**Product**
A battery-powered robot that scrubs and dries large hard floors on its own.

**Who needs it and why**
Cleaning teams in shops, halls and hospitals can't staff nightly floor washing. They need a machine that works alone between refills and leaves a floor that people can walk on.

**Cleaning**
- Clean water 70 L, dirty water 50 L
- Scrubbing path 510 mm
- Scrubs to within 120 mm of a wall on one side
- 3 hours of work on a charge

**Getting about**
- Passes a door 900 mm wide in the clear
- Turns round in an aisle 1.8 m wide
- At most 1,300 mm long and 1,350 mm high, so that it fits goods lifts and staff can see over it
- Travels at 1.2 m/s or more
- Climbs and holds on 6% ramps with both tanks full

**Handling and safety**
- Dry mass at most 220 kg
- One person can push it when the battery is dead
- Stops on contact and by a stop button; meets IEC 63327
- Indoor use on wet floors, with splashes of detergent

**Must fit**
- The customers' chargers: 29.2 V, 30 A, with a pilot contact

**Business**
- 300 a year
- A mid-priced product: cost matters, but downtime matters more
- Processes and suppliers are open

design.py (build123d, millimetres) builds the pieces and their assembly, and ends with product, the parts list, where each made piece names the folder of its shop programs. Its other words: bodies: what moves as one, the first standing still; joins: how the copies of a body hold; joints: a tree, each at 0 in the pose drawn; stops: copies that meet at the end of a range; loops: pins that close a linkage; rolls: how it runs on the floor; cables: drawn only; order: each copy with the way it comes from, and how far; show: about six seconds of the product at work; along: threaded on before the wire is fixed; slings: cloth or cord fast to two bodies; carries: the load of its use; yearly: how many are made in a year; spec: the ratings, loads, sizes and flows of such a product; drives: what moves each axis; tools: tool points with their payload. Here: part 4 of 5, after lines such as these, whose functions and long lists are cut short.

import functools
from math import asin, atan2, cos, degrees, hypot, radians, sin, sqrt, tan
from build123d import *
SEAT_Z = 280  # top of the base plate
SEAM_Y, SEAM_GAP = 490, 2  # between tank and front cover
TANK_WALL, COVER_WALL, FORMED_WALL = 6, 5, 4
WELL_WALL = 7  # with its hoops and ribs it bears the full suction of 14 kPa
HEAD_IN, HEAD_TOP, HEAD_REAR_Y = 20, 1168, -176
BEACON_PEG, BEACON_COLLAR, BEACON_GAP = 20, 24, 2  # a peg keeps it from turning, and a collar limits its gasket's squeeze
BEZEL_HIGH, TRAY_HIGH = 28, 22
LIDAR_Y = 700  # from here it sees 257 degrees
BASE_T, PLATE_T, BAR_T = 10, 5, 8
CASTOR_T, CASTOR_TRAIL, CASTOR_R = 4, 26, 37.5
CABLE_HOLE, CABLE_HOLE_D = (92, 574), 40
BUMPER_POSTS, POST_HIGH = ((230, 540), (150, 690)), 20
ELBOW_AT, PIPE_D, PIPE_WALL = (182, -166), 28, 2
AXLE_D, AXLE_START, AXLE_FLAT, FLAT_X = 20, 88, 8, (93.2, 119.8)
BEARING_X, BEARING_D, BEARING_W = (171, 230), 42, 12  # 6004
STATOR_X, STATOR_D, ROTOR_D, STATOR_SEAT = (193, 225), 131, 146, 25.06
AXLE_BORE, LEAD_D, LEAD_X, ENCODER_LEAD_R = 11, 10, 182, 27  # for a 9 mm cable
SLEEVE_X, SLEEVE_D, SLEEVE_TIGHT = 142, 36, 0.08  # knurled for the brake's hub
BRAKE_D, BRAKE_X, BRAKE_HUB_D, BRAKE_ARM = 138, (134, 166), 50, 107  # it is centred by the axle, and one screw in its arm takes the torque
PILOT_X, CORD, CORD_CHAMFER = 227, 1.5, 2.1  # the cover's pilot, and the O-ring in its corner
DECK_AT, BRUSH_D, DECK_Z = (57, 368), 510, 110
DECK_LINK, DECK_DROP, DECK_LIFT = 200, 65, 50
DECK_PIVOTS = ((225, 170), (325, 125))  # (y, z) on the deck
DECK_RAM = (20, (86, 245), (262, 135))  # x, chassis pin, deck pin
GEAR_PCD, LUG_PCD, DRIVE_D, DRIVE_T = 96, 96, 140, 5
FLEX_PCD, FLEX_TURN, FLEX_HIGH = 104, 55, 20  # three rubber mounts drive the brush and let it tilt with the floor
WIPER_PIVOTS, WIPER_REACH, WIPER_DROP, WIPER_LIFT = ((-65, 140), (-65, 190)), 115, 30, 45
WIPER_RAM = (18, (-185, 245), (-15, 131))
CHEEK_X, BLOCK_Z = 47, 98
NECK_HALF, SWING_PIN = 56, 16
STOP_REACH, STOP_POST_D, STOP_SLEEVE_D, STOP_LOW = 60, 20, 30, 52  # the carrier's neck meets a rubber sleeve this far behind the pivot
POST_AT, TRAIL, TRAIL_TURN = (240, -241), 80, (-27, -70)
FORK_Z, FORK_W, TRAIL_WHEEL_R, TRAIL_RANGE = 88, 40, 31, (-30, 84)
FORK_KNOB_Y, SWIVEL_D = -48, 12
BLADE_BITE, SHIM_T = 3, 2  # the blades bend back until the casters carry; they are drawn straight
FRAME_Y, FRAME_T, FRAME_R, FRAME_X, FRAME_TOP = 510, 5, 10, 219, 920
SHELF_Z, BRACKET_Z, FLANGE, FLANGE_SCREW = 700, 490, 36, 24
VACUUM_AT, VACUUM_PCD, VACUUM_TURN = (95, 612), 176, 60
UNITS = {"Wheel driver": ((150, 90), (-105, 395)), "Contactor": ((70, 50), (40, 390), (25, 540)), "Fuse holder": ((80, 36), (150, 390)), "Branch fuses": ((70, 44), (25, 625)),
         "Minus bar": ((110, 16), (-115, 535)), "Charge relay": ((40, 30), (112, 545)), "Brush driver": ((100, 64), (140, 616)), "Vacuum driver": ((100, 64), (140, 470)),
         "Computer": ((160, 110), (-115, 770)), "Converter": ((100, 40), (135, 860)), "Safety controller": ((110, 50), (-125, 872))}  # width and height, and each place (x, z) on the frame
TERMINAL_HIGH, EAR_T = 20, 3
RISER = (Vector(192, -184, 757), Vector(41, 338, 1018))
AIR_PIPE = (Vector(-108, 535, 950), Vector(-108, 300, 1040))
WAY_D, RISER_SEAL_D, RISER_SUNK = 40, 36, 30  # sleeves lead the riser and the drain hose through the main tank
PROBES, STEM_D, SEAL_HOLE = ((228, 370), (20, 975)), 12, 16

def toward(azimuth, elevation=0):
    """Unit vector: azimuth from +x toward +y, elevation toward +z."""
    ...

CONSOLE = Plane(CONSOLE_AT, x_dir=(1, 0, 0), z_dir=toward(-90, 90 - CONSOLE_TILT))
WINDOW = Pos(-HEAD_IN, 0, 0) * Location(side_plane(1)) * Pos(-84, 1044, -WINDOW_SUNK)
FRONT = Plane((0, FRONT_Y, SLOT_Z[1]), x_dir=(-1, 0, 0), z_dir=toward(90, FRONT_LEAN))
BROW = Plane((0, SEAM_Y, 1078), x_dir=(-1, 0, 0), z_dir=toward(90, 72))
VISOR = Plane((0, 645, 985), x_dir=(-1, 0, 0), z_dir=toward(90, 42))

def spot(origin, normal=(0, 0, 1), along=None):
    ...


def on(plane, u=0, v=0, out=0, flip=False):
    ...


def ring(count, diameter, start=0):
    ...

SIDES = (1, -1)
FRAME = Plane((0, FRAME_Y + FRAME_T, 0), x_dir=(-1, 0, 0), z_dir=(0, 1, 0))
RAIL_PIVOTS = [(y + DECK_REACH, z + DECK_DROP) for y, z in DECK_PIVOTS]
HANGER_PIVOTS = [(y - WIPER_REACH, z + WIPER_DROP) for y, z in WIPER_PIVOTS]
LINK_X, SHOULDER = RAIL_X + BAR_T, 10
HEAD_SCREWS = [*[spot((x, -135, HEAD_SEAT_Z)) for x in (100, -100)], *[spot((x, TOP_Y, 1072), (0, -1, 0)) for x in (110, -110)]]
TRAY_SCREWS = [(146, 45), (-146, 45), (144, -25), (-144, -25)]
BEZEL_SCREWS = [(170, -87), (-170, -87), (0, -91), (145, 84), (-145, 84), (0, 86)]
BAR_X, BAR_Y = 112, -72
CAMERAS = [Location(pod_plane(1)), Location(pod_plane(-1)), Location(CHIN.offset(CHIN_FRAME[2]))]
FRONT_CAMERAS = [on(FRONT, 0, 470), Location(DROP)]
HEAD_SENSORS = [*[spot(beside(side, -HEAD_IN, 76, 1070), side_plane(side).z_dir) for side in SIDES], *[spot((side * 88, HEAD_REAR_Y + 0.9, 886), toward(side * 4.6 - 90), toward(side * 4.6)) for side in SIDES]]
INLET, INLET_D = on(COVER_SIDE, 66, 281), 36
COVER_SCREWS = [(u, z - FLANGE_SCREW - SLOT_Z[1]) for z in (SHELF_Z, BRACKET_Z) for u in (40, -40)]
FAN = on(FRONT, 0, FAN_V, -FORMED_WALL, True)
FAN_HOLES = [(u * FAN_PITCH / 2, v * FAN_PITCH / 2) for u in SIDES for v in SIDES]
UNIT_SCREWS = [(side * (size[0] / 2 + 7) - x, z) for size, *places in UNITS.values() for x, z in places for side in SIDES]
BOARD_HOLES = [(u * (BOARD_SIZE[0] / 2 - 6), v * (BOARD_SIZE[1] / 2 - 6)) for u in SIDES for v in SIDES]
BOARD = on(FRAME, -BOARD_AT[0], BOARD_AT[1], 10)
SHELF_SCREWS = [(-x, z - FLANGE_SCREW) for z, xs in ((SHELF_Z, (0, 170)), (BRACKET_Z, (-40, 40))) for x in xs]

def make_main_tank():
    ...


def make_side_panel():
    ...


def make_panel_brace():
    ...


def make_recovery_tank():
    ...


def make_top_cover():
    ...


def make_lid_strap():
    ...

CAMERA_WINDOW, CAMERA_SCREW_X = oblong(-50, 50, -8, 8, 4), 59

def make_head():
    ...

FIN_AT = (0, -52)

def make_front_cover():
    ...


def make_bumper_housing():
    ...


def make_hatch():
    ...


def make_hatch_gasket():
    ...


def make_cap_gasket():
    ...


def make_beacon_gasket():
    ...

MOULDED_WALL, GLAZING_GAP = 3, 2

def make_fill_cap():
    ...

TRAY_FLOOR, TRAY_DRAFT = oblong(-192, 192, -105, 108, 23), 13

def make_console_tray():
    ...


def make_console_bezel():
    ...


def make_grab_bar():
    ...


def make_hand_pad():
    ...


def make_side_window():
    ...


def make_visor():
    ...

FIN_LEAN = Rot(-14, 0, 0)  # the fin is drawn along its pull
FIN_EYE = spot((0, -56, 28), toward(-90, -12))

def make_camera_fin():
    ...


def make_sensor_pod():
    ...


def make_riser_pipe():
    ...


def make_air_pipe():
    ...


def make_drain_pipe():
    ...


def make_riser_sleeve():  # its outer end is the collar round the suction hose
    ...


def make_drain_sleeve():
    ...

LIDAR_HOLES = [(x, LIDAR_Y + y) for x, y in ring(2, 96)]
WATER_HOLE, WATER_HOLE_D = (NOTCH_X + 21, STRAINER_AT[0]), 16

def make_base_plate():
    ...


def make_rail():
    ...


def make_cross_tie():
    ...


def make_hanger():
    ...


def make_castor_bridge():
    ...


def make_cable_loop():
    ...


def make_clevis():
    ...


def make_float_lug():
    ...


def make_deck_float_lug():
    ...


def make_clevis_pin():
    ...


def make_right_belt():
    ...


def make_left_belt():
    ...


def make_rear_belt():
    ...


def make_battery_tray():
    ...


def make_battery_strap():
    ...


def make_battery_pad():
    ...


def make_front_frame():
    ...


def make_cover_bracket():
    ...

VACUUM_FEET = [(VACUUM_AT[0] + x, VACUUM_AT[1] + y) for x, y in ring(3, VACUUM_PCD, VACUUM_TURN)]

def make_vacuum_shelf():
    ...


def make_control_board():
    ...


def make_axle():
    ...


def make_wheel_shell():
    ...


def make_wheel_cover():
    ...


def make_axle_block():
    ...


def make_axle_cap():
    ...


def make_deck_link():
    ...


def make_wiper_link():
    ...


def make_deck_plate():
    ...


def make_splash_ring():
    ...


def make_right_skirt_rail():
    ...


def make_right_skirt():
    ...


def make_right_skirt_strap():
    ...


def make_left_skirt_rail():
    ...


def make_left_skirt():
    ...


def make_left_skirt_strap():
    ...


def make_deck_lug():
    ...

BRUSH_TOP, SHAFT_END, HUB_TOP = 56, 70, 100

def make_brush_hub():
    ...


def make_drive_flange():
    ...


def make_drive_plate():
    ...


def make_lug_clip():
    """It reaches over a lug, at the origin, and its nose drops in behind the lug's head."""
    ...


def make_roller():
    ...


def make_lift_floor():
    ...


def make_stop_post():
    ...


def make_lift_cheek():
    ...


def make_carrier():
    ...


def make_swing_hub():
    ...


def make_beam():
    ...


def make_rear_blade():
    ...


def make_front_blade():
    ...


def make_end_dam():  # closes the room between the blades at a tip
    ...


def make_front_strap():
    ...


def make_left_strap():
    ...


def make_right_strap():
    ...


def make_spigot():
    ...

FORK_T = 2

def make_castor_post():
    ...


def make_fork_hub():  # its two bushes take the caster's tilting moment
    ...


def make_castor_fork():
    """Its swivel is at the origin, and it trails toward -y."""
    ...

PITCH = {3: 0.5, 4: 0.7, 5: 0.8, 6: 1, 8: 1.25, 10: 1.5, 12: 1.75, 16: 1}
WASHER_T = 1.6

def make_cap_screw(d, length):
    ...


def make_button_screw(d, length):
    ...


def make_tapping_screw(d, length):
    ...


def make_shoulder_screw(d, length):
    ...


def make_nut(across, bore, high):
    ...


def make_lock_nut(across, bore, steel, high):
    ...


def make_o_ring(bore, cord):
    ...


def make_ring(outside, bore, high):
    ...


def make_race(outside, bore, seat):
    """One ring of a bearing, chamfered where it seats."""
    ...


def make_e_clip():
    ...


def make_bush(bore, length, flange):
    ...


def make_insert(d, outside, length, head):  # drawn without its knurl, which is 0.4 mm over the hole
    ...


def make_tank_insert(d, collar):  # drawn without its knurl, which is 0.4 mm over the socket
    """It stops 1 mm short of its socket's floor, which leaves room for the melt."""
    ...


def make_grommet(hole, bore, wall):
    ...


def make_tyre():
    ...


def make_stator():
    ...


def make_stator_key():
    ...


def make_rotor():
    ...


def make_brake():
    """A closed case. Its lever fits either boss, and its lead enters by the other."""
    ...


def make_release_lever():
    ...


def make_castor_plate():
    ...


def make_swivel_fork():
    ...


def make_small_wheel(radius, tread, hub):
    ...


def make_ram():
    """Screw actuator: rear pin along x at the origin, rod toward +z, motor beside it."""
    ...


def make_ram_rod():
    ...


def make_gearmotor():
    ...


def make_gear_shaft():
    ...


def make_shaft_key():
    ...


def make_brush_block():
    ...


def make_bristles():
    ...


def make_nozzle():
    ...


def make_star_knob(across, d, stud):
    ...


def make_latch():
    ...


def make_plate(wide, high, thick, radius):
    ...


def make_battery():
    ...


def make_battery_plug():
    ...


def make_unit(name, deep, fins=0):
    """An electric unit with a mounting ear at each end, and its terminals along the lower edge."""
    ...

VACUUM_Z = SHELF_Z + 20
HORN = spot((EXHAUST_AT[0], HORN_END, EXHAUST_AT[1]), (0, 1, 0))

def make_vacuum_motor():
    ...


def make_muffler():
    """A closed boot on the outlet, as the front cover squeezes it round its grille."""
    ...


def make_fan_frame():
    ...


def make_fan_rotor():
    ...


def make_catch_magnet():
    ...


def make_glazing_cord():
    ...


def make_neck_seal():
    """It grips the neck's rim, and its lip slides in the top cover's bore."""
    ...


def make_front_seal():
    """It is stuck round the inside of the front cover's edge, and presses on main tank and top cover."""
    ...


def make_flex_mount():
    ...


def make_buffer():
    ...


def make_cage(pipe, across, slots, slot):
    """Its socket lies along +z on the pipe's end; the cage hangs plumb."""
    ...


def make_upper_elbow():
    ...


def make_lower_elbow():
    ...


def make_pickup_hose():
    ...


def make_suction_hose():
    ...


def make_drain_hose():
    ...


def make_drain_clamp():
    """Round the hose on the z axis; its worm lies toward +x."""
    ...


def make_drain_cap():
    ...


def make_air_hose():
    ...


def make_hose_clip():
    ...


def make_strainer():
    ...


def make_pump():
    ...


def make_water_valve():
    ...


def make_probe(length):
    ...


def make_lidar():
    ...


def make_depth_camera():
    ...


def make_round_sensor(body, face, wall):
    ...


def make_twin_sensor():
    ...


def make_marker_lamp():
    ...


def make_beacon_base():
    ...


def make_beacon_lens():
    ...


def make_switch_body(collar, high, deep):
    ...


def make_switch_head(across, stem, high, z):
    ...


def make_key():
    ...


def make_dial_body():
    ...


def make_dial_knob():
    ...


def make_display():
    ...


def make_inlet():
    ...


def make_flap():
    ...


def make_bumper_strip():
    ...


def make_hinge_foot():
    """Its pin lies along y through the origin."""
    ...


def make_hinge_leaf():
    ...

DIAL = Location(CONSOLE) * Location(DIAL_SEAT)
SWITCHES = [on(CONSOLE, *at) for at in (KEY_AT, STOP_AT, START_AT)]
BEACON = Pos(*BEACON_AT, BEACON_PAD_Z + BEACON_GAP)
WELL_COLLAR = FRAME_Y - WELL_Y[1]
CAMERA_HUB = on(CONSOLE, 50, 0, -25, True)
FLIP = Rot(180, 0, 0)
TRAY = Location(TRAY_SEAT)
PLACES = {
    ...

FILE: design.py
    **{name: [on(FRAME, -x, z) for x, z in places] for name, (_, *places) in UNITS.items()},
    "Unit screw": [on(FRAME, *at, EAR_T) for at in UNIT_SCREWS], "Shelf screw": [on(FRAME, *at, -FRAME_T, True) for at in SHELF_SCREWS],
    "Control board": [BOARD], "Board spacer": [BOARD * Pos(u, v, -10) for u, v in BOARD_HOLES], "Board screw": [BOARD * Pos(u, v, 1.6) for u, v in BOARD_HOLES],
    "Buffer": [Pos(x, y, SHELF_Z) for x, y in VACUUM_FEET], "Buffer screw": [Pos(x, y, VACUUM_Z + 2) for x, y in VACUUM_FEET], "Buffer nut": [Pos(x, y, SHELF_Z - FRAME_T) * FLIP for x, y in VACUUM_FEET],
    "Vacuum motor": [Pos(*VACUUM_AT, VACUUM_Z)], "Muffler": [HORN],
    "Fan": [FAN], "Fan rotor": [FAN], "Fan screw": [FAN * Pos(u, v, -FORMED_WALL) * FLIP for u, v in FAN_HOLES], "Fan nut": [FAN * Pos(u, v, 4) for u, v in FAN_HOLES],
    "Lidar": [Pos(0, LIDAR_Y, SEAT_Z)], "Lidar screw": [Pos(x, y, SEAT_Z + 3) for x, y in LIDAR_HOLES],
    "Front washer": [on(FRONT, u, v) for u, v in COVER_SCREWS], "Front screw": [on(FRONT, u, v, 1) for u, v in COVER_SCREWS],
    "Visor": [on(VISOR, 0, -4)], "Camera fin": [on(BROW, *FIN_AT) * FIN_LEAN.inverse()], "Recorder": [on(BROW, *FIN_AT) * FIN_EYE],
    "Inlet": [INLET], "Flap": [INLET], "Inlet screw": [INLET * Pos(0, v, -FORMED_WALL) * FLIP for v in (38, -38)],

    "Head screw": [place * Pos(0, 0, SEAM_GAP + COVER_WALL + WASHER_T) for place in HEAD_SCREWS],
    "Depth camera": CAMERAS + FRONT_CAMERAS, "Camera screw": [place * Pos(side * CAMERA_SCREW_X, 0, 2) for place in CAMERAS + FRONT_CAMERAS for side in SIDES],
    "Round sensor": HEAD_SENSORS[:2], "Rear sensor": HEAD_SENSORS[2:], "Side window": [WINDOW], "Glazing cord": [WINDOW * Pos(0, 0, -1)],
    "Beacon base": [BEACON], "Beacon lens": [BEACON], "Beacon gasket": [BEACON * Pos(0, 0, -3)],
    "Panel nut": [*[place * Pos(0, 0, -3) * FLIP for place in SWITCHES], BEACON * Pos(0, 0, -BEACON_GAP - COVER_WALL - WASHER_T) * FLIP],
    "Beacon washer": [BEACON * Pos(0, 0, -BEACON_GAP - COVER_WALL - WASHER_T)],  # squeezed by a fifth, it takes up what the wall strays, and locks the nut
    "Grab bar": [Pos(0, BAR_Y, HEAD_TOP)], "Bar screw": [Pos(side * BAR_X, BAR_Y, HEAD_TOP - COVER_WALL - WASHER_T) * FLIP for side in SIDES],
    "Console tray": [TRAY], "Tray screw": [TRAY * Pos(u, v, 3 + WASHER_T) for u, v in TRAY_SCREWS], "Hand pad": [TRAY * spot((side * (192 + 14 * tan(radians(TRAY_DRAFT))), -16, 14), toward(90 - 90 * side, -TRAY_DRAFT), toward(90 - 90 * side, 90 - TRAY_DRAFT)) for side in SIDES],
    "Console bezel": [Location(CONSOLE)], "Bezel screw": [on(CONSOLE, u, v, 3 - BEZEL_HIGH) for u, v in BEZEL_SCREWS], "Display": [on(CONSOLE, out=-3)], "Camera hub": [CAMERA_HUB],
    "Key switch": SWITCHES[:1], "Key": SWITCHES[:1], "Stop switch": SWITCHES[1:2], "Stop button": SWITCHES[1:2], "Start switch": SWITCHES[2:], "Start button": SWITCHES[2:],
    "Dial": [DIAL], "Dial knob": [DIAL],
}


def every(*names):
    return [f"{name}-{k + 1}" for name in names for k in range(len(PLACES[name]))]


def some(name, *numbers):
    return [f"{name}-{k}" for k in numbers]


def copies(name, piece):
    return [place * piece for place in PLACES[name]]


if __name__ == "__main__":
    assembly = Compound(children=[
        *copies("Base plate", make_base_plate()),  # Base plate
        *copies("Rail", make_rail()),  # Rail
        *copies("Hanger", make_hanger()),  # Hanger
        *copies("Castor bridge", make_castor_bridge()),  # Castor bridge
        *copies("Clevis", make_clevis()),  # Clevis
        *copies("Clevis pin", make_clevis_pin()),  # Clevis pin
        *copies("Right belt", make_right_belt()),  # Right belt
        *copies("Left belt", make_left_belt()),  # Left belt
        *copies("Rear belt", make_rear_belt()),  # Rear belt
        *copies("Sensor pod", make_sensor_pod()),  # Sensor pod
        *copies("Axle", make_axle()),  # Axle
        *copies("Wheel shell", make_wheel_shell()),  # Wheel shell
        *copies("Wheel cover", make_wheel_cover()),  # Wheel cover
        *copies("Axle block", make_axle_block()),  # Axle block
        *copies("Axle cap", make_axle_cap()),  # Axle cap
        *copies("Deck link", make_deck_link()),  # Deck link
        *copies("Wiper link", make_wiper_link()),  # Wiper link
        *copies("Deck plate", make_deck_plate()),  # Deck plate
        *copies("Splash ring", make_splash_ring()),  # Splash ring
        *copies("Deck lug", make_deck_lug()),  # Deck lug
        *copies("Right skirt rail", make_right_skirt_rail()),  # Right skirt rail
        *copies("Left skirt rail", make_left_skirt_rail()),  # Left skirt rail
        *copies("Right skirt", make_right_skirt()),  # Right skirt
        *copies("Left skirt", make_left_skirt()),  # Left skirt
        *copies("Right skirt strap", make_right_skirt_strap()),  # Right skirt strap
        *copies("Left skirt strap", make_left_skirt_strap()),  # Left skirt strap
        *copies("Brush hub", make_brush_hub()),  # Brush hub
        *copies("Drive plate", make_drive_plate()),  # Drive plate
        *copies("Roller", make_roller()),  # Roller
        *copies("Lift floor", make_lift_floor()),  # Lift floor
        *copies("Lift cheek", make_lift_cheek()),  # Lift cheek
        *copies("Carrier", make_carrier()),  # Carrier
        *copies("Swing hub", make_swing_hub()),  # Swing hub
        *copies("Beam", make_beam()),  # Beam
        *copies("Rear blade", make_rear_blade()),  # Rear blade
        *copies("Front blade", make_front_blade()),  # Front blade
        *copies("Front strap", make_front_strap()),  # Front strap
        *copies("Left strap", make_left_strap()),  # Left strap
        *copies("Right strap", make_right_strap()),  # Right strap
        *copies("Spigot", make_spigot()),  # Spigot
        *copies("Castor post", make_castor_post()),  # Castor post
        *copies("Castor fork", make_castor_fork()),  # Castor fork
        *copies("Main tank", make_main_tank()),  # Main tank
        *copies("Recovery tank", make_recovery_tank()),  # Recovery tank
        *copies("Top cover", make_top_cover()),  # Top cover
        *copies("Head", make_head()),  # Head
        *copies("Riser pipe", make_riser_pipe()),  # Riser pipe
        *copies("Air pipe", make_air_pipe()),  # Air pipe
        *copies("Side panel", make_side_panel()),  # Side panel
        *copies("Panel brace", make_panel_brace()),  # Panel brace
        *copies("Drain pipe", make_drain_pipe()),  # Drain pipe
        *copies("Fill cap", make_fill_cap()),  # Fill cap
        *copies("Hatch", make_hatch()),  # Hatch
        *copies("Hatch gasket", make_hatch_gasket()),  # Hatch gasket
        *copies("Battery tray", make_battery_tray()),  # Battery tray
        *copies("Battery strap", make_battery_strap()),  # Battery strap
        *copies("Front frame", make_front_frame()),  # Front frame
        *copies("Cover bracket", make_cover_bracket()),  # Cover bracket
        *copies("Vacuum shelf", make_vacuum_shelf()),  # Vacuum shelf
        *copies("Front cover", make_front_cover()),  # Front cover
        *copies("Bumper housing", make_bumper_housing()),  # Bumper housing
        *copies("Control board", make_control_board()),  # Control board
        *copies("Visor", make_visor()),  # Visor
        *copies("Camera fin", make_camera_fin()),  # Camera fin
        *copies("Side window", make_side_window()),  # Side window
        *copies("Grab bar", make_grab_bar()),  # Grab bar
        *copies("Console tray", make_console_tray()),  # Console tray
        *copies("Console bezel", make_console_bezel()),  # Console bezel
        *copies("Hand pad", make_hand_pad()),  # Hand pad
        *copies("Cross tie", make_cross_tie()),  # Cross tie
        *copies("Cable loop", make_cable_loop()),  # Cable loop
        *copies("Float lug", make_float_lug()),  # Float lug
        *copies("Stop post", make_stop_post()),  # Stop post
        *copies("Lid strap", make_lid_strap()),  # Lid strap
        *copies("Lug clip", make_lug_clip()),  # Lug clip
        *copies("End dam", make_end_dam()),  # End dam
        *copies("Cap gasket", make_cap_gasket()),  # Cap gasket
        *copies("Beacon gasket", make_beacon_gasket()),  # Beacon gasket
        *copies("Riser sleeve", make_riser_sleeve()),  # Riser sleeve
        *copies("Drain sleeve", make_drain_sleeve()),  # Drain sleeve
        *copies("Battery pad", make_battery_pad()),  # Battery pad
        *copies("Deck float lug", make_deck_float_lug()),  # Deck float lug
        *copies("Drive flange", make_drive_flange()),  # Drive flange
        *copies("Fork hub", make_fork_hub()),  # Fork hub
        *copies("Pin clip", make_e_clip()),  # Pin clip
        *copies("Belt screw", make_button_screw(5, 10)),  # Belt screw
        *copies("Marker lamp", make_marker_lamp()),  # Marker lamp
        *copies("Twin sensor", make_twin_sensor()),  # Twin sensor
        *copies("Castor plate", make_castor_plate()),  # Castor plate
        *copies("Swivel fork", make_swivel_fork()),  # Swivel fork
        *copies("Castor wheel", make_small_wheel(CASTOR_R, 32, 35.6)),  # Castor wheel
        *copies("Castor screw", make_button_screw(8, 12)),  # Castor screw
        *copies("Floor grommet", make_grommet(CABLE_HOLE_D + 6, CABLE_HOLE_D, BASE_T)),  # Floor grommet
        *copies("Tyre", make_tyre()),  # Tyre
        *copies("Stator", make_stator()),  # Stator
        *copies("Rotor", make_rotor()),  # Rotor
        *copies("Bearing inner", make_race(27, AXLE_D, AXLE_D)),  # Bearing inner
        *copies("Bearing outer", make_race(BEARING_D, 27.2, BEARING_D)),  # Bearing outer
        *copies("Shaft seal", make_ring(30, AXLE_D, 7)),  # Shaft seal
        *copies("Encoder board", make_ring(66, 28, 2.5)),  # Encoder board
        *copies("Encoder ring", make_ring(64, 50, 3)),  # Encoder ring

        *copies("Cover screw", make_button_screw(5, 12)),  # Cover screw
        *copies("Brake", make_brake()),  # Brake
        *copies("Brake hub", make_ring(BRAKE_HUB_D, SLEEVE_D, 24)),  # Brake hub
        *copies("Brake screw", make_cap_screw(6, 20)),  # Brake screw
        *copies("Block screw", make_button_screw(8, 25)),  # Block screw
        *copies("Clamp screw", make_cap_screw(8, 30)),  # Clamp screw
        *copies("Link bush", make_bush(10, 7, 18)),  # Link bush
        *copies("Pivot screw", make_shoulder_screw(10, 10)),  # Pivot screw
        *copies("Actuator", make_ram()),  # Actuator
        *copies("Actuator rod", make_ram_rod()),  # Actuator rod
        *copies("Skirt screw", make_button_screw(4, 10)),  # Skirt screw
        *copies("Gearmotor", make_gearmotor()),  # Gearmotor
        *copies("Gear shaft", make_gear_shaft()),  # Gear shaft
        *copies("Shaft key", make_shaft_key()),  # Shaft key
        *copies("Gear screw", make_cap_screw(8, 20)),  # Gear screw
        *copies("Hub washer", make_ring(24, 8.4, 2)),  # Hub washer
        *copies("Hub screw", make_cap_screw(8, 20)),  # Hub screw
        *copies("Brush", make_brush_block()),  # Brush
        *copies("Bristles", make_bristles()),  # Bristles
        *copies("Nozzle", make_nozzle()),  # Nozzle
        *copies("Roller screw", make_shoulder_screw(10, 30)),  # Roller screw
        *copies("Swing screw", make_shoulder_screw(16, 40)),  # Swing screw
        *copies("Swing bush", make_bush(SWING_PIN, 12, 24)),  # Swing bush
        *copies("Latch", make_latch()),  # Latch
        *copies("Blade screw", make_button_screw(5, 16)),  # Blade screw
        *copies("Beam knob", make_star_knob(50, 10, 20)),  # Beam knob
        *copies("Post knob", make_star_knob(40, 8, 45)),  # Post knob
        *copies("Post washer", make_ring(24, 8.4, SHIM_T)),  # Post washer
        *copies("Reflector", make_plate(24, 13, 2, 4)),  # Reflector
        *copies("Trail wheel", make_small_wheel(TRAIL_WHEEL_R, 22, FORK_W - 2 * FORK_T - 0.6)),  # Trail wheel
        *copies("Trail axle", make_shoulder_screw(8, 40)),  # Trail axle
        *copies("Trail nut", make_lock_nut(10, 6, 5.2, 7)),  # Trail nut
        *copies("Pickup hose", make_pickup_hose()),  # Pickup hose
        *copies("Suction hose", make_suction_hose()),  # Suction hose
        *copies("Drain hose", make_drain_hose()),  # Drain hose
        *copies("Air hose", make_air_hose()),  # Air hose
        *copies("Tank insert", make_tank_insert(8, 0)),  # Tank insert
        *copies("Tank screw", make_cap_screw(8, 25)),  # Tank screw
        *copies("Wall insert", make_tank_insert(6, SEAM_GAP)),  # Wall insert
        *copies("Head insert", make_insert(6, 9, 14, 0)),  # Head insert
        *copies("Float valve", make_cage(AIR_PIPE, 56, 8, 10)),  # Float valve
        *copies("Upper elbow", make_upper_elbow()),  # Upper elbow
        *copies("Lower elbow", make_lower_elbow()),  # Lower elbow
        *copies("Hose clip", make_hose_clip()),  # Hose clip
        *copies("Clip screw", make_button_screw(6, 12)),  # Clip screw
        *copies("Drain cap", make_drain_cap()),  # Drain cap
        *copies("Strainer", make_strainer()),  # Strainer
        *copies("Pump", make_pump()),  # Pump
        *copies("Water valve", make_water_valve()),  # Water valve
        *copies("Pump screw", make_button_screw(5, 10)),  # Pump screw
        *copies("Clean probe", make_probe(30)),  # Clean probe
        *copies("Dirty probe", make_probe(70)),  # Dirty probe
        *copies("Hinge foot", make_hinge_foot()),  # Hinge foot
        *copies("Hinge leaf", make_hinge_leaf()),  # Hinge leaf
        *copies("Hinge screw", make_button_screw(4, 10)),  # Hinge screw
        *copies("Battery", make_battery()),  # Battery
        *copies("Strap screw", make_button_screw(6, 12)),  # Strap screw
        *copies("Foot screw", make_button_screw(6, 12)),  # Foot screw
        *copies("Spacer", make_ring(12, 6.4, POST_HIGH)),  # Spacer
        *copies("Spacer screw", make_button_screw(6, 35)),  # Spacer screw
        *copies("Cover washer", make_ring(18, 6.4, WASHER_T)),  # Cover washer
        *copies("Wheel driver", make_unit("Wheel driver", 34, 10)),  # Wheel driver
        *copies("Contactor", make_unit("Contactor", 50)),  # Contactor
        *copies("Fuse holder", make_unit("Fuse holder", 30)),  # Fuse holder
        *copies("Brush driver", make_unit("Brush driver", 32, 7)),  # Brush driver
        *copies("Vacuum driver", make_unit("Vacuum driver", 32, 7)),  # Vacuum driver
        *copies("Computer", make_unit("Computer", 55, 12)),  # Computer
        *copies("Converter", make_unit("Converter", 28, 7)),  # Converter
        *copies("Unit screw", make_button_screw(5, 8)),  # Unit screw
        *copies("Shelf screw", make_button_screw(5, 10)),  # Shelf screw
        *copies("Board spacer", make_ring(6, 3.2, 10)),  # Board spacer
        *copies("Board screw", make_cap_screw(3, 16)),  # Board screw
        *copies("Buffer", make_buffer()),  # Buffer
        *copies("Buffer screw", make_button_screw(6, 8)),  # Buffer screw
        *copies("Vacuum motor", make_vacuum_motor()),  # Vacuum motor
        *copies("Muffler", make_muffler()),  # Muffler
        *copies("Bumper strip", make_bumper_strip()),  # Bumper strip
        *copies("Lidar", make_lidar()),  # Lidar
        *copies("Lidar screw", make_button_screw(5, 10)),  # Lidar screw
        *copies("Front screw", make_button_screw(5, 10)),  # Front screw
        *copies("Recorder", make_round_sensor(16, 22, MOULDED_WALL)),  # Recorder
        *copies("Inlet", make_inlet()),  # Inlet
        *copies("Flap", make_flap()),  # Flap
        *copies("Inlet screw", make_button_screw(4, 8)),  # Inlet screw
        *copies("Head screw", make_button_screw(6, 16)),  # Head screw
        *copies("Depth camera", make_depth_camera()),  # Depth camera
        *copies("Camera screw", make_tapping_screw(2.2, 6.5)),  # Camera screw
        *copies("Round sensor", make_round_sensor(24, 30, COVER_WALL)),  # Round sensor
        *copies("Rear sensor", make_round_sensor(24, 30, COVER_WALL)),  # Rear sensor
        *copies("Beacon base", make_beacon_base()),  # Beacon base
        *copies("Beacon lens", make_beacon_lens()),  # Beacon lens
        *copies("Panel nut", make_nut(19, 16, 2.5)),  # Panel nut
        *copies("Bar screw", make_tapping_screw(6.3, 19)),  # Bar screw
        *copies("Tray screw", make_button_screw(6, 12)),  # Tray screw
        *copies("Bezel screw", make_tapping_screw(4.2, 16)),  # Bezel screw
        *copies("Display", make_display()),  # Display
        *copies("Key switch", make_switch_body(24, 10, 32)),  # Key switch
        *copies("Key", make_key()),  # Key
        *copies("Stop switch", make_switch_body(24, 9, 32)),  # Stop switch
        *copies("Stop button", make_switch_head(30, 16, 16, 9)),  # Stop button
        *copies("Start switch", make_switch_body(30, 2, 28)),  # Start switch
        *copies("Start button", make_switch_head(23, 22, 3, 2)),  # Start button
        *copies("Dial", make_dial_body()),  # Dial
        *copies("Dial knob", make_dial_knob()),  # Dial knob
        *copies("Leaf screw", make_tapping_screw(4.2, 13)),  # Leaf screw
        *copies("Swing nut", make_nut(18, 12, 6)),  # Swing nut
        *copies("Jam nut", make_nut(13, 8, 4)),  # Jam nut
        *copies("Buffer nut", make_lock_nut(10, 6, 5.2, 7)),  # Buffer nut
        *copies("Fan nut", make_lock_nut(7, 4, 3.2, 5)),  # Fan nut
        *copies("Hose grommet", make_grommet(WATER_HOLE_D, 10, BASE_T)),  # Hose grommet
        *copies("Tank seal", make_grommet(SEAL_HOLE, 11, TANK_WALL)),  # Tank seal
        *copies("Well seal", make_grommet(SEAL_HOLE, 11, WELL_WALL)),  # Well seal
        *copies("Stator key", make_stator_key()),  # Stator key
        *copies("Lead seal", make_ring(AXLE_BORE + 0.6, 9, 12)),  # Lead seal
        *copies("Cover seal", make_o_ring(ROTOR_D, CORD)),  # Cover seal
        *copies("Lug screw", make_button_screw(4, 5)),  # Lug screw
        *copies("Lid screw", make_button_screw(6, 12)),  # Lid screw
        *copies("Brace screw", make_button_screw(6, 12)),  # Brace screw
        *copies("Fan screw", make_button_screw(4, 16)),  # Fan screw
        *copies("Stop sleeve", make_ring(STOP_SLEEVE_D, STOP_POST_D - 1, 30)),  # Stop sleeve
        *copies("Lid insert", make_insert(4, 6, 10, 0)),  # Lid insert
        *copies("Catch magnet", make_catch_magnet()),  # Catch magnet
        *copies("Strike", make_plate(16, 16, 1.5, 8)),  # Strike
        *copies("Drain clamp", make_drain_clamp()),  # Drain clamp
        *copies("Glazing cord", make_glazing_cord()),  # Glazing cord
        *copies("Front washer", make_ring(10, 5.3, 1)),  # Front washer
        *copies("Fan", make_fan_frame()),  # Fan
        *copies("Fan rotor", make_fan_rotor()),  # Fan rotor
        *copies("Slot bush", make_ring(10, 8.1, 3)),  # Slot bush
        *copies("Beacon washer", make_ring(24, 16, 2)),  # Beacon washer
        *copies("Release lever", make_release_lever()),  # Release lever
        *copies("Brake seal", make_ring(65, BRAKE_HUB_D, 8)),  # Brake seal
        *copies("Flex mount", make_flex_mount()),  # Flex mount
        *copies("Flex screw", make_button_screw(8, 12)),  # Flex screw
        *copies("Fork bush", make_bush(SWIVEL_D, 9, 20)),  # Fork bush
        *copies("Fork knob", make_star_knob(32, 5, 10)),  # Fork knob
        *copies("Fork nut", make_lock_nut(8, 5, 4.7, 6.2)),  # Fork nut
        *copies("Tank washer", make_ring(21, 8.4, 4)),  # Tank washer
        *copies("Strap insert", make_insert(6, 9, 10, SEAM_GAP)),  # Strap insert
        *copies("Well insert", make_tank_insert(6, WELL_COLLAR)),  # Well insert
        *copies("Well screw", make_button_screw(6, 20)),  # Well screw
        *copies("Riser seal", make_grommet(RISER_SEAL_D, PIPE_D - 1, WELL_WALL)),  # Riser seal
        *copies("Neck seal", make_neck_seal()),  # Neck seal
        *copies("Front seal", make_front_seal()),  # Front seal
        *copies("Debris basket", make_cage(RISER, 70, 20, 3)),  # Debris basket
        *copies("Battery plug", make_battery_plug()),  # Battery plug
        *copies("Branch fuses", make_unit("Branch fuses", 30)),  # Branch fuses
        *copies("Minus bar", make_unit("Minus bar", 22)),  # Minus bar
        *copies("Charge relay", make_unit("Charge relay", 32)),  # Charge relay
        *copies("Safety controller", make_unit("Safety controller", 36)),  # Safety controller
        *copies("Camera hub", make_plate(70, 40, 14, 4)),  # Camera hub
    ])


def made(folder, material, finish, **more):
    return {"folder": folder, "material": material, "finish": finish, **more}


def bought(name, material, finish, grams, *threads, **more):
    return {"bought": name, "material": material, "finish": finish, "grams": grams, **({"threads": list(threads)} if threads else {}), **more}


def male(d, z0, z1, at=(0, 0)):
    return {"male": True, "d": d, "pitch": PITCH[d], "from": [*at, z0], "to": [*at, z1]}


def female(d, z0, z1, at=(0, 0)):
    return {**male(d, z0, z1, at), "male": False}


PIECES = {
    "Base plate": made("base_plate", "mild steel S235", "black paint"),
    "Rail": made("rail", "mild steel S235", "black paint"),
    "Hanger": made("hanger", "mild steel S235", "black paint"),
    "Castor bridge": made("castor_bridge", "mild steel S235", "black paint"),
    "Clevis": made("clevis", "mild steel S235", "black paint"),
    "Clevis pin": made("clevis_pin", "alloy steel 42CrMo4", "zinc steel"),
    "Right belt": made("right_belt", "mild steel S235", "#76797b paint"),
    "Left belt": made("left_belt", "mild steel S235", "#76797b paint"),
    "Rear belt": made("rear_belt", "mild steel S235", "#76797b paint"),
    "Sensor pod": made("sensor_pod", "ABS", "#85888a plastic"),
    "Axle": made("axle", "alloy steel 42CrMo4", "zinc steel"),
    "Wheel shell": made("wheel_shell", "aluminium 6061-T6", "aluminium"),
    "Wheel cover": made("wheel_cover", "aluminium 6061-T6", "aluminium"),
    "Axle block": made("axle_block", "aluminium 6061-T6", "black anodised aluminium"),
    "Axle cap": made("axle_cap", "mild steel S235", "black paint"),
    "Deck link": made("deck_link", "mild steel S235", "black paint"),
    "Wiper link": made("wiper_link", "mild steel S235", "black paint"),
    "Deck plate": made("deck_plate", "mild steel S235", "black paint"),
    "Splash ring": made("splash_ring", "mild steel S235", "black paint"),
    "Deck lug": made("deck_lug", "mild steel S235", "black paint"),
    "Right skirt rail": made("right_skirt_rail", "mild steel S235", "black paint"),
    "Left skirt rail": made("left_skirt_rail", "mild steel S235", "black paint"),
    "Right skirt": made("right_skirt", "rubber NR", "#e0484e plastic"),
    "Left skirt": made("left_skirt", "rubber NR", "#e0484e plastic"),
    "Right skirt strap": made("right_skirt_strap", "mild steel S235", "black paint"),
    "Left skirt strap": made("left_skirt_strap", "mild steel S235", "black paint"),
    "Brush hub": made("brush_hub", "stainless steel 304", "stainless steel"),
    "Drive plate": made("drive_plate", "stainless steel 304", "stainless steel"),
    "Roller": made("roller", "acetal (POM)", "#868b90 plastic"),
    "Lift floor": made("lift_floor", "mild steel S235", "black paint"),
    "Lift cheek": made("lift_cheek", "mild steel S235", "black paint"),
    "Carrier": made("carrier", "mild steel S235", "black paint"),
    "Swing hub": made("swing_hub", "mild steel S235", "black paint"),
    "Beam": made("beam", "aluminium 6061-T6", "aluminium"),
    "Rear blade": made("rear_blade", "rubber NR", "#e0484e plastic"),
    "Front blade": made("front_blade", "rubber NR", "#e0484e plastic"),
    "Front strap": made("front_strap", "stainless steel 304", "stainless steel"),
    "Left strap": made("left_strap", "stainless steel 304", "stainless steel"),
    "Right strap": made("right_strap", "stainless steel 304", "stainless steel"),
    "Spigot": made("spigot", "aluminium 6061-T6", "aluminium"),
    "Castor post": made("castor_post", "stainless steel 303", "stainless steel"),
    "Castor fork": made("castor_fork", "stainless steel 304", "stainless steel"),
    "Main tank": made("main_tank", "HDPE", "#9a9ea2 plastic"),
    "Recovery tank": made("recovery_tank", "HDPE", "#9a9ea2 plastic"),
    "Top cover": made("top_cover", "HDPE", "#9a9ea2 plastic"),
    "Head": made("head", "HDPE", "#9a9ea2 plastic"),
    "Riser pipe": made("riser_pipe", "HDPE", "black plastic"),
    "Air pipe": made("air_pipe", "HDPE", "black plastic"),
    "Side panel": made("side_panel", "HDPE", "#9a9ea2 plastic"),
    "Panel brace": made("panel_brace", "mild steel S235", "black paint"),
    "Drain pipe": made("drain_pipe", "HDPE", "black plastic"),
    "Fill cap": made("fill_cap", "PP", "#2cc0ee plastic"),
    "Hatch": made("hatch", "ABS", "#5d6063 plastic"),
    "Hatch gasket": made("hatch_gasket", "foam", "black rubber"),
    "Battery tray": made("battery_tray", "mild steel S235", "black paint"),
    "Battery strap": made("battery_strap", "mild steel S235", "black paint"),
    "Front frame": made("front_frame", "mild steel S235", "black paint"),
    "Cover bracket": made("cover_bracket", "mild steel S235", "black paint"),
    "Vacuum shelf": made("vacuum_shelf", "mild steel S235", "black paint"),
    "Front cover": made("front_cover", "ABS", "#9a9ea2 plastic"),
    "Bumper housing": made("bumper_housing", "ABS", "#7d8082 plastic"),
    "Control board": made("control_board", "FR4", "green plastic"),
    "Visor": made("visor", "acrylic", "#3c3e40 plastic"),
    "Camera fin": made("camera_fin", "ABS", "#3c3e40 plastic"),
    "Side window": made("side_window", "acrylic", "#35373a plastic"),
    "Grab bar": made("grab_bar", "ABS", "#9a9ea2 plastic"),
    "Console tray": made("console_tray", "ABS", "#9a9ea2 plastic"),
    "Console bezel": made("console_bezel", "PC-ABS", "#1c1c1e plastic"),
    "Hand pad": made("hand_pad", "rubber EPDM", "black rubber"),
    "Cross tie": made("cross_tie", "mild steel S235", "black paint"),
    "Cable loop": made("cable_loop", "mild steel S235", "black paint"),
    "Float lug": made("float_lug", "mild steel S235", "black paint"),
    "Stop post": made("stop_post", "mild steel S235", "black paint"),
    "Lid strap": made("lid_strap", "mild steel S235", "black paint"),
    "Lug clip": made("lug_clip", "stainless spring steel 301", "stainless steel", flexible=True),
    "End dam": made("end_dam", "foam", "black rubber"),
    "Cap gasket": made("cap_gasket", "foam", "black rubber"),
    "Beacon gasket": made("beacon_gasket", "foam", "black rubber"),
    "Riser sleeve": made("riser_sleeve", "HDPE", "black plastic"),
    "Drain sleeve": made("drain_sleeve", "HDPE", "black plastic"),
    "Battery pad": made("battery_pad", "foam", "black rubber"),
    "Deck float lug": made("deck_float_lug", "mild steel S235", "black paint"),
    "Drive flange": made("drive_flange", "stainless steel 304", "stainless steel"),
    "Fork hub": made("fork_hub", "stainless steel 304", "stainless steel"),
    "Pin clip": {"bought": "DIN6799 7"},
    "Belt screw": {"bought": "ISO7380 M5x10", "finish": "stainless steel"},
    "Marker lamp": bought("oval LED marker lamp 24 V 1 W, snap-in", "PC", "white plastic", 12),
    "Twin sensor": bought("twin ultrasonic range sensor 12 V, snap-in 20 mm, IP67", "ABS", "black plastic", 18),
    "Castor plate": bought("heavy plate caster 80 x 70, 100 high, polyurethane wheel 75 x 32, 200 kg", "zinc steel", "zinc steel", 230),
    "Swivel fork": bought("heavy plate caster 80 x 70, 100 high, polyurethane wheel 75 x 32, 200 kg", "zinc steel", "zinc steel", 290),
    "Castor wheel": bought("heavy plate caster 80 x 70, 100 high, polyurethane wheel 75 x 32, 200 kg", "polyurethane", "grey plastic", 150),
    "Castor screw": {"bought": "ISO7380 M8x12", "finish": "stainless steel"},
    "Floor grommet": bought("rubber grommet 40 x 46 x 10", "rubber", "black rubber", 6),
    "Tyre": bought("polyurethane tyre band 200 x 60, bore 176, non-marking", "polyurethane", "#94947f plastic", 500),
    "Stator": bought("frameless brushless hub motor 24 V 350 W, 146 x 32, 17 N m, Hall sensors", "steel and copper", "copper", 2300),
    "Rotor": bought("frameless brushless hub motor 24 V 350 W, 146 x 32, 17 N m, Hall sensors", "steel and magnets", "steel", 700),
    "Bearing inner": {"bought": "BEARING 6004"},
    "Bearing outer": {"bought": "BEARING 6004"},
    "Shaft seal": bought("radial shaft seal DIN 3760 20 x 30 x 7, NBR", "rubber NBR", "black rubber", 5),
    "Encoder board": bought("magnetic ring encoder, 1024 lines, 5 V", "FR4", "green plastic", 12),
    "Encoder ring": bought("magnetic ring encoder, 1024 lines, 5 V", "ferrite", "black plastic", 18),
    "Cover screw": {"bought": "ISO7380 M5x12", "finish": "stainless steel"},
    "Brake": bought("enclosed spring-applied brake 30 N m, 24 V 20 W, IP66, shaft-mounted, with latching hand release and its switch", "steel", "black paint", 2800),
    "Brake hub": bought("splined brake hub 50 x 24, bore 36, stainless", "stainless steel", "stainless steel", 178),
    "Brake screw": {"bought": "ISO4762 M6x20", "finish": "stainless steel"},
    "Block screw": {"bought": "ISO7380 M8x25", "finish": "stainless steel"},
    "Clamp screw": {"bought": "ISO4762 M8x30", "finish": "stainless steel"},
    "Link bush": bought("flanged plain bush 10 x 12 x 7, flange 18, plastic", "plastic", "#b9a46a plastic", 1),
    "Pivot screw": bought("shoulder screw ISO7379 10 x 10, M8, 12.9, zinc flake, with locking patch", "steel", "zinc steel", 20, male(8, -10, -23)),
    "Actuator": bought("electric linear actuator 24 V, 1000 N, 8 mm/s, stroke 60, self-locking, settable end switches, IP66", "aluminium and zinc", "black paint", 750),
    "Actuator rod": bought("electric linear actuator 24 V, 1000 N, 8 mm/s, stroke 60, self-locking, settable end switches, IP66", "stainless steel", "chrome", 160),
    "Skirt screw": {"bought": "ISO7380 M4x10", "finish": "stainless steel"},
    "Gearmotor": bought("worm gear motor 24 V 550 W, 15:1, 180 rpm, 22 N m, sealed", "aluminium and steel", "black paint", 7200, *[female(8, DECK_Z, DECK_Z + 18, at) for at in ring(4, GEAR_PCD, 45)]),
    "Gear shaft": bought("worm gear motor 24 V 550 W, 15:1, 180 rpm, 22 N m, sealed", "steel", "steel", 190, female(8, SHAFT_END, SHAFT_END + 22)),
    "Shaft key": bought("parallel key DIN 6885 B 6 x 6 x 25", "steel", "steel", 7),
    "Gear screw": {"bought": "ISO4762 M8x20", "finish": "stainless steel"},
    "Hub washer": bought("large washer ISO7093 M8, A2", "stainless steel", "stainless steel", 6),
    "Hub screw": {"bought": "ISO4762 M8x20", "finish": "stainless steel"},
    "Brush": bought("disc brush 20 inch, polypropylene, three lugs", "PP", "black plastic", 2100),
    "Bristles": bought("disc brush 20 inch, polypropylene, three lugs", "PP", "#d8393f plastic", 700),
    "Nozzle": bought("snap-in hose nozzle 10 mm", "acetal", "black plastic", 4),
    "Roller screw": bought("shoulder screw ISO7379 10 x 30, M8, 12.9, zinc flake, with locking patch", "steel", "zinc steel", 32, male(8, -30, -43)),
    "Swing screw": bought("shoulder screw ISO7379 16 x 40, M12, 12.9, zinc flake, with locking patch", "steel", "zinc steel", 110, male(12, -40, -58)),
    "Swing bush": bought("flanged plain bush 16 x 18 x 12, flange 24, plastic", "plastic", "#b9a46a plastic", 1),
    "Latch": bought("toggle latch, stainless, weld-on", "stainless steel", "stainless steel", 30),
    "Blade screw": {"bought": "ISO7380 M5x16", "finish": "stainless steel"},
    "Beam knob": bought("star knob 50, M10x20 stud, aluminium", "aluminium", "aluminium", 70, male(10, 0, -20)),
    "Post knob": bought("star knob 40, M8x45 stud, aluminium", "aluminium", "aluminium", 47, male(8, 0, -45)),
    "Post washer": bought("large washer ISO7093 M8, A2", "stainless steel", "stainless steel", 6),
    "Reflector": bought("self-adhesive amber reflector 24 x 13", "acrylic", "#f0a020 plastic", 1),
    "Trail wheel": bought("wheel 62 x 22, polyurethane, plain bore 8", "polyurethane", "#2c2c2e plastic", 55),
    "Trail axle": bought("shoulder screw ISO7379 8 x 40, M6, 12.9, zinc flake, with locking patch", "steel", "zinc steel", 24, male(6, -40, -51)),
    "Trail nut": {"bought": "ISO7040 M6"},
    "Pickup hose": bought("corrugated stretch hose 28 mm with cuffs, 430 long", "TPU", "black plastic", 160),
    "Suction hose": bought("corrugated suction hose 28 mm, 585 long", "TPU", "#e4e4e0 plastic", 150),
    "Drain hose": bought("corrugated drain hose 28 mm with cuffs, 520 long", "rubber EPDM", "#262626 plastic", 150),
    "Air hose": bought("corrugated suction hose 28 mm, 340 long", "TPE", "black plastic", 80),
    "Tank insert": bought("heat-set blind insert M8, 18.4 x 15, knurled and grooved", "stainless steel", "stainless steel", 25, female(8, 0, -14)),
    "Tank screw": {"bought": "ISO4762 M8x25", "finish": "stainless steel"},
    "Wall insert": bought("heat-set blind insert M6, 9.4 x 10, knurled and grooved, with 2 mm collar", "stainless steel", "stainless steel", 5, female(6, SEAM_GAP, -9)),
    "Head insert": bought("heat-set blind insert M6 x 14, knurled", "stainless steel", "stainless steel", 4, female(6, 0, -12)),
    "Float valve": bought("ball float shut-off with screen, 28 mm snap socket", "PP", "white plastic", 70),
    "Upper elbow": bought("hose elbow 28 mm with spigot", "PVC", "grey plastic", 30),
    "Lower elbow": bought("hose elbow 28 mm with socket", "PVC", "black plastic", 35),
    "Hose clip": bought("pipe clip 34 mm", "PA6", "#d5d6d6 plastic", 9),
    "Clip screw": {"bought": "ISO7380 M6x12", "finish": "stainless steel"},
    "Drain cap": bought("drain hose cap 34 mm", "rubber EPDM", "black rubber", 45),
    "Strainer": bought("water strainer with shut-off and drain tap, 80 mesh", "stainless steel", "stainless steel", 120),
    "Pump": bought("diaphragm water pump 24 V 20 W, 1.5 L/min", "plastic and steel", "black plastic", 520),
    "Water valve": bought("solenoid water valve 24 V 5 W, closed at rest", "plastic and steel", "black plastic", 130),
    "Pump screw": {"bought": "ISO7380 M5x10", "finish": "stainless steel"},
    "Clean probe": bought("sealed level probe 12 mm, 30 long, 24 V", "PP", "white plastic", 12),
    "Dirty probe": bought("sealed level probe 12 mm, 70 long, 24 V", "PP", "white plastic", 16),
    "Hinge foot": bought("stop hinge 84 x 46, opens 100 degrees", "PA6-GF30", "black plastic", 22),
    "Hinge leaf": bought("stop hinge 84 x 46, opens 100 degrees", "PA6-GF30", "black plastic", 8),
    "Hinge screw": {"bought": "ISO7380 M4x10", "finish": "stainless steel"},
    "Battery": bought("lithium iron phosphate battery 25.6 V 100 Ah, IP65, with protection board, thermistor, 125 A fuse and socket", "steel and cells", "#27456e paint", 23000),
    "Strap screw": {"bought": "ISO7380 M6x12", "finish": "stainless steel"},
    "Foot screw": {"bought": "ISO7380 M6x12", "finish": "stainless steel"},
    "Spacer": bought("spacer sleeve 12 x 6.4 x 20, aluminium", "aluminium", "aluminium", 4),
    "Spacer screw": {"bought": "ISO7380 M6x35", "finish": "stainless steel"},
    "Cover washer": bought("large washer ISO7093 M6, A2", "stainless steel", "stainless steel", 3),
    "Wheel driver": bought("dual hub servo driver 24 V, 2 x 15 A, 2 x 35 A peak, CAN, with inrush limiter and encoder outputs", "aluminium", "black anodised aluminium", 450),
    "Contactor": bought("DC contactor 24 V coil, 150 A, with mirror contact", "plastic and copper", "black plastic", 400),
    "Fuse holder": bought("fuse holder with 100 A main fuse, 40 A charge fuse and 7.5 A control fuse", "plastic and copper", "#b03028 plastic", 120),
    "Brush driver": bought("DC motor driver 24 V 30 A, 60 A peak, CAN, with inrush limiter", "aluminium", "aluminium", 260),
    "Vacuum driver": bought("DC motor driver 24 V 30 A, 60 A peak, CAN, with inrush limiter", "aluminium", "aluminium", 260),
    "Computer": bought("fanless navigation computer 12 V 35 W with inertial unit and radio", "aluminium", "black anodised aluminium", 1300),
    "Converter": bought("DC converter 24 V to 12 V, 10 A", "aluminium", "aluminium", 220),
    "Unit screw": {"bought": "ISO7380 M5x8", "finish": "stainless steel"},
    "Shelf screw": {"bought": "ISO7380 M5x10", "finish": "stainless steel"},
    "Board spacer": bought("spacer sleeve 6 x 3.2 x 10, nylon", "PA6", "white plastic", 0.3),
    "Board screw": {"bought": "ISO4762 M3x16", "finish": "stainless steel"},
    "Buffer": bought("rubber buffer mount 20 x 20 M6, stud 18 mm and tapped hole", "rubber", "black rubber", 20, male(6, 0, -18), female(6, 20, 13)),
    "Buffer screw": {"bought": "ISO7380 M6x8", "finish": "stainless steel"},
    "Vacuum motor": bought("two-stage bypass vacuum motor 24 V 500 W, 14 kPa, tangential outlet", "steel and plastic", "zinc steel", 2400),
    "Muffler": bought("rubber exhaust boot 60 x 45 with silencer lining, for a 34 mm outlet", "rubber EPDM", "black rubber", 60),
    "Bumper strip": bought("rubber safety edge 30 x 15, 900 long, with 8.2 kilohm end resistor", "rubber EPDM", "black rubber", 380),
    "Lidar": bought("2D lidar 12 V 3 W, 30 m, Ethernet", "plastic", "black plastic", 190),
    "Lidar screw": {"bought": "ISO7380 M5x10", "finish": "stainless steel"},
    "Front screw": {"bought": "ISO7380 M5x10", "finish": "stainless steel"},
    "Recorder": bought("recorder camera 5 V, USB, snap-in 16 mm", "plastic", "black plastic", 10),
    "Inlet": bought("charging inlet 30 V 30 A with pilot contacts and rubber flap", "PA6", "black plastic", 70, *[female(4, 0, 5.5, (0, v)) for v in (38, -38)]),
    "Flap": bought("charging inlet 30 V 30 A with pilot contacts and rubber flap", "rubber", "#3a3a3c plastic", 35),
    "Inlet screw": {"bought": "ISO7380 M4x8", "finish": "stainless steel"},
    "Head screw": {"bought": "ISO7380 M6x16", "finish": "stainless steel"},
    "Depth camera": bought("depth camera 5 V 3 W, USB, panel mount", "aluminium", "#202022 plastic", 75),
    "Camera screw": {"bought": "TAPPING 2.2x6.5", "finish": "stainless steel"},
    "Round sensor": bought("ultrasonic range sensor 12 V, snap-in 24 mm, silver", "ABS", "aluminium", 14),
    "Rear sensor": bought("ultrasonic range sensor 12 V, snap-in 24 mm, black", "ABS", "#3a3c3e plastic", 14),
    "Beacon base": bought("LED beacon 24 V 2 W, amber, 60 mm", "ABS", "black plastic", 45, male(16, 0, -16)),
    "Beacon lens": bought("LED beacon 24 V 2 W, amber, 60 mm", "PC", "#ffa010 plastic", 14),
    "Panel nut": bought("thin panel nut M16x1, hexagon 19, 2.5 thick, brass", "brass", "nickel", 2, female(16, 0, 2.5)),
    "Bar screw": {"bought": "TAPPING 6.3x19", "finish": "stainless steel"},
    "Tray screw": {"bought": "ISO7380 M6x12", "finish": "stainless steel"},
    "Bezel screw": {"bought": "TAPPING 4.2x16", "finish": "stainless steel"},
    "Display": bought("touch display 10 inch, 12 V 8 W, toughened glass", "glass and aluminium", "#a3abd0 plastic", 620),
    "Key switch": bought("panel key switch 16 mm, 2 positions, maintained, 1 NO", "plastic", "black plastic", 22, male(16, 0, -14)),
    "Key": bought("panel key switch 16 mm, 2 positions, maintained, 1 NO", "brass", "#d9c25a plastic", 8),
    "Stop switch": bought("emergency stop 16 mm, chrome collar, 30 mm head, twist release, 2 NC", "plastic", "chrome", 20, male(16, 0, -14)),
    "Stop button": bought("emergency stop 16 mm, chrome collar, 30 mm head, twist release, 2 NC", "plastic", "#d8303c plastic", 6),
    "Start switch": bought("panel push button 16 mm, momentary, 3 A, lit 24 V", "stainless steel", "stainless steel", 18, male(16, 0, -14)),
    "Start button": bought("panel push button 16 mm, momentary, 3 A, lit 24 V", "plastic", "#6fcf8a plastic", 2),
    "Dial": bought("speed dial, potentiometer 10k with knob 40 mm, snap-in 24 mm", "steel", "zinc steel", 14),
    "Dial knob": bought("speed dial, potentiometer 10k with knob 40 mm, snap-in 24 mm", "ABS", "#2cc0ee plastic", 12),
    "Leaf screw": {"bought": "TAPPING 4.2x13", "finish": "stainless steel"},
    "Swing nut": {"bought": "ISO4035 M12"},
    "Jam nut": {"bought": "ISO4035 M8"},
    "Buffer nut": {"bought": "ISO7040 M6"},
    "Fan nut": {"bought": "ISO10511 M4"},
    "Hose grommet": bought("rubber grommet 10 x 16 x 10", "rubber", "black rubber", 2),
    "Tank seal": bought("tank grommet for a 12 mm stem, 16 mm hole, 6 mm wall", "rubber EPDM", "black rubber", 2),
    "Well seal": bought("tank grommet for a 12 mm stem, 16 mm hole, 7 mm wall", "rubber EPDM", "black rubber", 2),
    "Stator key": bought("parallel key DIN 6885 A 8 x 7 x 18", "steel", "steel", 7),
    "Lead seal": bought("cable bung 11 x 12, for a 9 mm cable", "rubber EPDM", "black rubber", 1),
    "Cover seal": {"bought": "ORING 146x1.5"},
    "Lug screw": {"bought": "ISO7380 M4x5", "finish": "stainless steel"},
    "Lid screw": {"bought": "ISO7380 M6x12", "finish": "stainless steel"},
    "Brace screw": {"bought": "ISO7380 M6x12", "finish": "stainless steel"},
    "Fan screw": {"bought": "ISO7380 M4x16", "finish": "stainless steel"},
    "Stop sleeve": bought("rubber sleeve 30 x 19 x 30", "rubber EPDM", "black rubber", 15),
    "Lid insert": bought("heat-set blind insert M4 x 10, knurled", "stainless steel", "stainless steel", 1, female(4, 0, -8)),
    "Catch magnet": bought("pot magnet 16 x 4.5, M4 stud, 55 N", "zinc steel and magnet", "zinc steel", 7, male(4, 0, -6)),
    "Strike": bought("self-adhesive strike disc 16 x 1.5", "stainless steel 430", "stainless steel", 2),
    "Drain clamp": bought("worm-drive hose clamp DIN 3017, 25 to 40 mm, 9 wide", "stainless steel", "stainless steel", 20),
    "Glazing cord": bought("endless glazing cord 2.5 x 3, 260 long", "rubber EPDM", "black rubber", 2),
    "Front washer": {"bought": "ISO7089 M5"},
    "Fan": bought("axial fan 80 x 80 x 25, 12 V, 64 m3/h", "PBT-GF30", "black plastic", 44),
    "Fan rotor": bought("axial fan 80 x 80 x 25, 12 V, 64 m3/h", "PBT-GF30", "dark grey plastic", 30),
    "Slot bush": bought("plain bush 8 x 10 x 3, plastic", "plastic", "#b9a46a plastic", 0.2),
    "Beacon washer": bought("rubber washer 16 x 24 x 2", "rubber EPDM", "black rubber", 1),
    "Release lever": bought("enclosed spring-applied brake 30 N m, 24 V 20 W, IP66, shaft-mounted, with latching hand release and its switch", "steel", "red paint", 36),
    "Brake seal": bought("radial shaft seal DIN 3760 50 x 65 x 8, NBR", "rubber NBR", "black rubber", 16),
    "Flex mount": bought("rubber buffer mount 30 x 20 M8, stud 5 mm and tapped hole, stainless", "rubber EPDM", "black rubber", 40, male(8, 0, -DRIVE_T), female(8, FLEX_HIGH, FLEX_HIGH - 8)),
    "Flex screw": {"bought": "ISO7380 M8x12", "finish": "stainless steel"},
    "Fork bush": bought("flanged plain bush 12 x 14 x 9, flange 20, plastic", "plastic", "#b9a46a plastic", 1),
    "Fork knob": bought("star knob 32, M5x10 stud, aluminium", "aluminium", "aluminium", 20, male(5, 0, -10)),
    "Fork nut": {"bought": "ISO7040 M5"},
    "Tank washer": bought("heavy washer DIN 7349 8.4 x 21 x 4, A2", "stainless steel", "stainless steel", 9),
    "Strap insert": bought("heat-set blind insert M6 x 10, knurled, with 2 mm collar", "stainless steel", "stainless steel", 5, female(6, SEAM_GAP, -8)),
    "Well insert": bought("heat-set blind insert M6, 9.4 x 10, knurled and grooved, with 6 mm collar", "stainless steel", "stainless steel", 8, female(6, WELL_COLLAR, -9)),
    "Well screw": {"bought": "ISO7380 M6x20", "finish": "stainless steel"},
    "Riser seal": bought("tank grommet for a 28 mm pipe, 36 mm hole, 7 mm wall", "rubber EPDM", "black rubber", 7),
    "Neck seal": bought("edge seal with lip for a 7 mm rim, endless, 168 mm", "rubber EPDM", "black rubber", 70),
    "Front seal": bought("self-adhesive sponge strip 12 x 10, closed cells, 1900 long", "foam", "black rubber", 35),
    "Debris basket": bought("debris basket 70 x 80 with 3 mm slots, 28 mm snap socket", "PP", "yellow plastic", 80),
    "Battery plug": bought("battery plug 120 A with CAN contacts and grip, keyed", "PC", "grey plastic", 130),
    "Branch fuses": bought("covered fuse block with 50 A, 40 A, 30 A and 10 A fuses", "plastic and copper", "#b03028 plastic", 130),
    "Minus bar": bought("covered bus bar 150 A, 7 studs", "plastic and copper", "black plastic", 110),
    "Charge relay": bought("DC relay 24 V coil, 70 A, with auxiliary contact", "plastic and copper", "black plastic", 60),
    "Safety controller": bought("safety controller 24 V, PL d, with inputs for stop button, safety edge, two brake levers and two encoders, CAN", "plastic", "yellow plastic", 220),
    "Camera hub": bought("powered USB 3 hub, 4 ports, 12 V in, 5 V 4 A out, self-adhesive", "aluminium", "black anodised aluminium", 55),
}


def hinge(name, carrier, at, axis=(1, 0, 0), **more):
    return {"name": name, "type": "hinge", "on": carrier, "moves": name, "at": list(at), "axis": list(axis), **more}


def stroke(ram, fixed, moving, lift):
    """How far the actuator draws in to raise the links' free ends by lift."""
    (y0, z0), (y1, z1), (_, upper, lower) = fixed, moving, ram
    reach = sqrt((y1 - y0) ** 2 + (z1 - z0) ** 2 - (z1 + lift - z0) ** 2)
    shift = (reach - abs(y1 - y0)) * (1 if y1 > y0 else -1)
    return round(hypot(lower[0] - upper[0], lower[1] - upper[1]) - hypot(lower[0] + shift - upper[0], lower[1] + lift - upper[1]), 1)


def lift_joints(name, load, x, fixed, moving, ram, lift, first):
    """Four parallel links and the actuator between them: bodies, joints and loops."""
    piece = "Deck link" if load == "deck" else "Wiper link"
    ends = [(side * x, a, b) for a, b in zip(fixed, moving) for side in SIDES]
    number = 1 + (load != "deck")
    bodies = {f"{name} link {k + 1}": [f"{piece}-{k + 1}", *some("Link bush", first + k, first + k + 4)] for k in range(4)}
    bodies |= {f"{name} actuator": [f"Actuator-{number}"], f"{name} lift": [f"Actuator rod-{number}"]}
    joints = [*[hinge(f"{name} link {k + 1}", "frame", (px, *a)) for k, (px, a, _) in enumerate(ends)], hinge(load, f"{name} link 1", (x, *moving[0])),
              hinge(f"{name} actuator", "frame", (ram[0], *ram[1])),
              {"name": f"{name} lift", "type": "slide", "on": f"{name} actuator", "moves": f"{name} lift", "at": [ram[0], *ram[2]],
               "axis": list((Vector(0, *ram[1]) - Vector(0, *ram[2])).normalized()), "range": [0, stroke(ram, fixed[0], moving[0], lift)]}]
    loops = [*[{"between": [f"{name} link {k + 1}", load], "at": [px, *b], "axis": [1, 0, 0]} for k, (px, _, b) in enumerate(ends) if k],
             {"between": [f"{name} lift", load], "at": [ram[0], *ram[2]], "axis": [1, 0, 0]}]  # once the load has landed, this pin runs on in its slot, and the load follows the floor
    return bodies, joints, loops


DECK_LIFTER = lift_joints("deck", "deck", LINK_X + 4.5, RAIL_PIVOTS, DECK_PIVOTS, DECK_RAM, DECK_LIFT, 1)
WIPER_LIFTER = lift_joints("squeegee", "lift block", CHEEK_X + 4.5, HANGER_PIVOTS, WIPER_PIVOTS, WIPER_RAM, WIPER_LIFT, 9)
HANDS = (("right", 1), ("left", 2))


def wheel_copies(n):
    return [*[f"{name}-{n}" for name in ("Wheel shell", "Wheel cover", "Tyre", "Rotor", "Shaft seal", "Cover seal", "Encoder ring", "Brake hub")],
            *some("Bearing outer", 2 * n - 1, 2 * n), *some("Cover screw", *range(8 * n - 7, 8 * n + 1))]


BODIES = {
    "frame": ["Base plate-1"],
    **{f"{hand} wheel": wheel_copies(n) for hand, n in HANDS},
    **{f"{hand} castor": [f"Swivel fork-{n}"] for hand, n in HANDS}, **{f"{hand} castor wheel": [f"Castor wheel-{n}"] for hand, n in HANDS},
    **{f"{hand} release": [f"Release lever-{n}"] for hand, n in HANDS}, **DECK_LIFTER[0], **WIPER_LIFTER[0],
    "deck": [*every("Deck plate", "Splash ring", "Deck lug", "Right skirt rail", "Left skirt rail", "Right skirt", "Left skirt", "Right skirt strap", "Left skirt strap", "Skirt screw", "Gearmotor", "Gear screw", "Nozzle"),
             *every("Deck float lug", "Jam nut"), *some("Slot bush", 1, 2), "Clevis pin-2", "Pin clip-2", "Roller screw-3", *some("Pivot screw", 5, 6, 7, 8)],
    "brush": every("Gear shaft", "Shaft key", "Brush hub", "Drive flange", "Flex mount", "Flex screw", "Drive plate", "Lug clip", "Lug screw", "Hub washer", "Hub screw", "Brush", "Bristles"), "deck roller": ["Roller-3"],
    "lift block": [*every("Lift floor", "Lift cheek", "Stop post", "Stop sleeve", "Swing screw", "Swing nut", "Float lug"), *some("Slot bush", 3, 4), "Clevis pin-4", "Pin clip-4",
                   *some("Pivot screw", 13, 14, 15, 16)],
    "squeegee": [*every("Carrier", "Swing hub", "Swing bush", "Beam", "Rear blade", "Front blade", "Front strap", "Left strap", "Right strap", "Latch", "Blade screw", "End dam", "Spigot", "Beam knob",
                        "Castor post", "Post washer", "Post knob", "Pickup hose"), *some("Roller screw", 1, 2)],
    **{f"{hand} trail": [*[f"{name}-{n}" for name in ("Castor fork", "Fork hub", "Fork knob", "Fork nut", "Reflector", "Trail axle", "Trail nut")], *some("Fork bush", 2 * n - 1, 2 * n)] for hand, n in HANDS},
    **{f"{hand} trail wheel": [f"Trail wheel-{n}"] for hand, n in HANDS}, **{f"{hand} tip roller": [f"Roller-{n}"] for hand, n in HANDS},
    "hatch": every("Hatch", "Hatch gasket", "Strike", "Hinge leaf", "Leaf screw"),
}


def hinge_at(name, carrier, piece, n, **more):
    place = PLACES[piece][n - 1]
    return hinge(name, carrier, place.position, place.z_axis.direction, **more)


def trail_stops(n):
    """How far a caster turns until its fork meets the strap, and the strap's screw."""
    return [(3 - 2 * n) * angle - TRAIL_TURN[n - 1] for angle in TRAIL_RANGE]
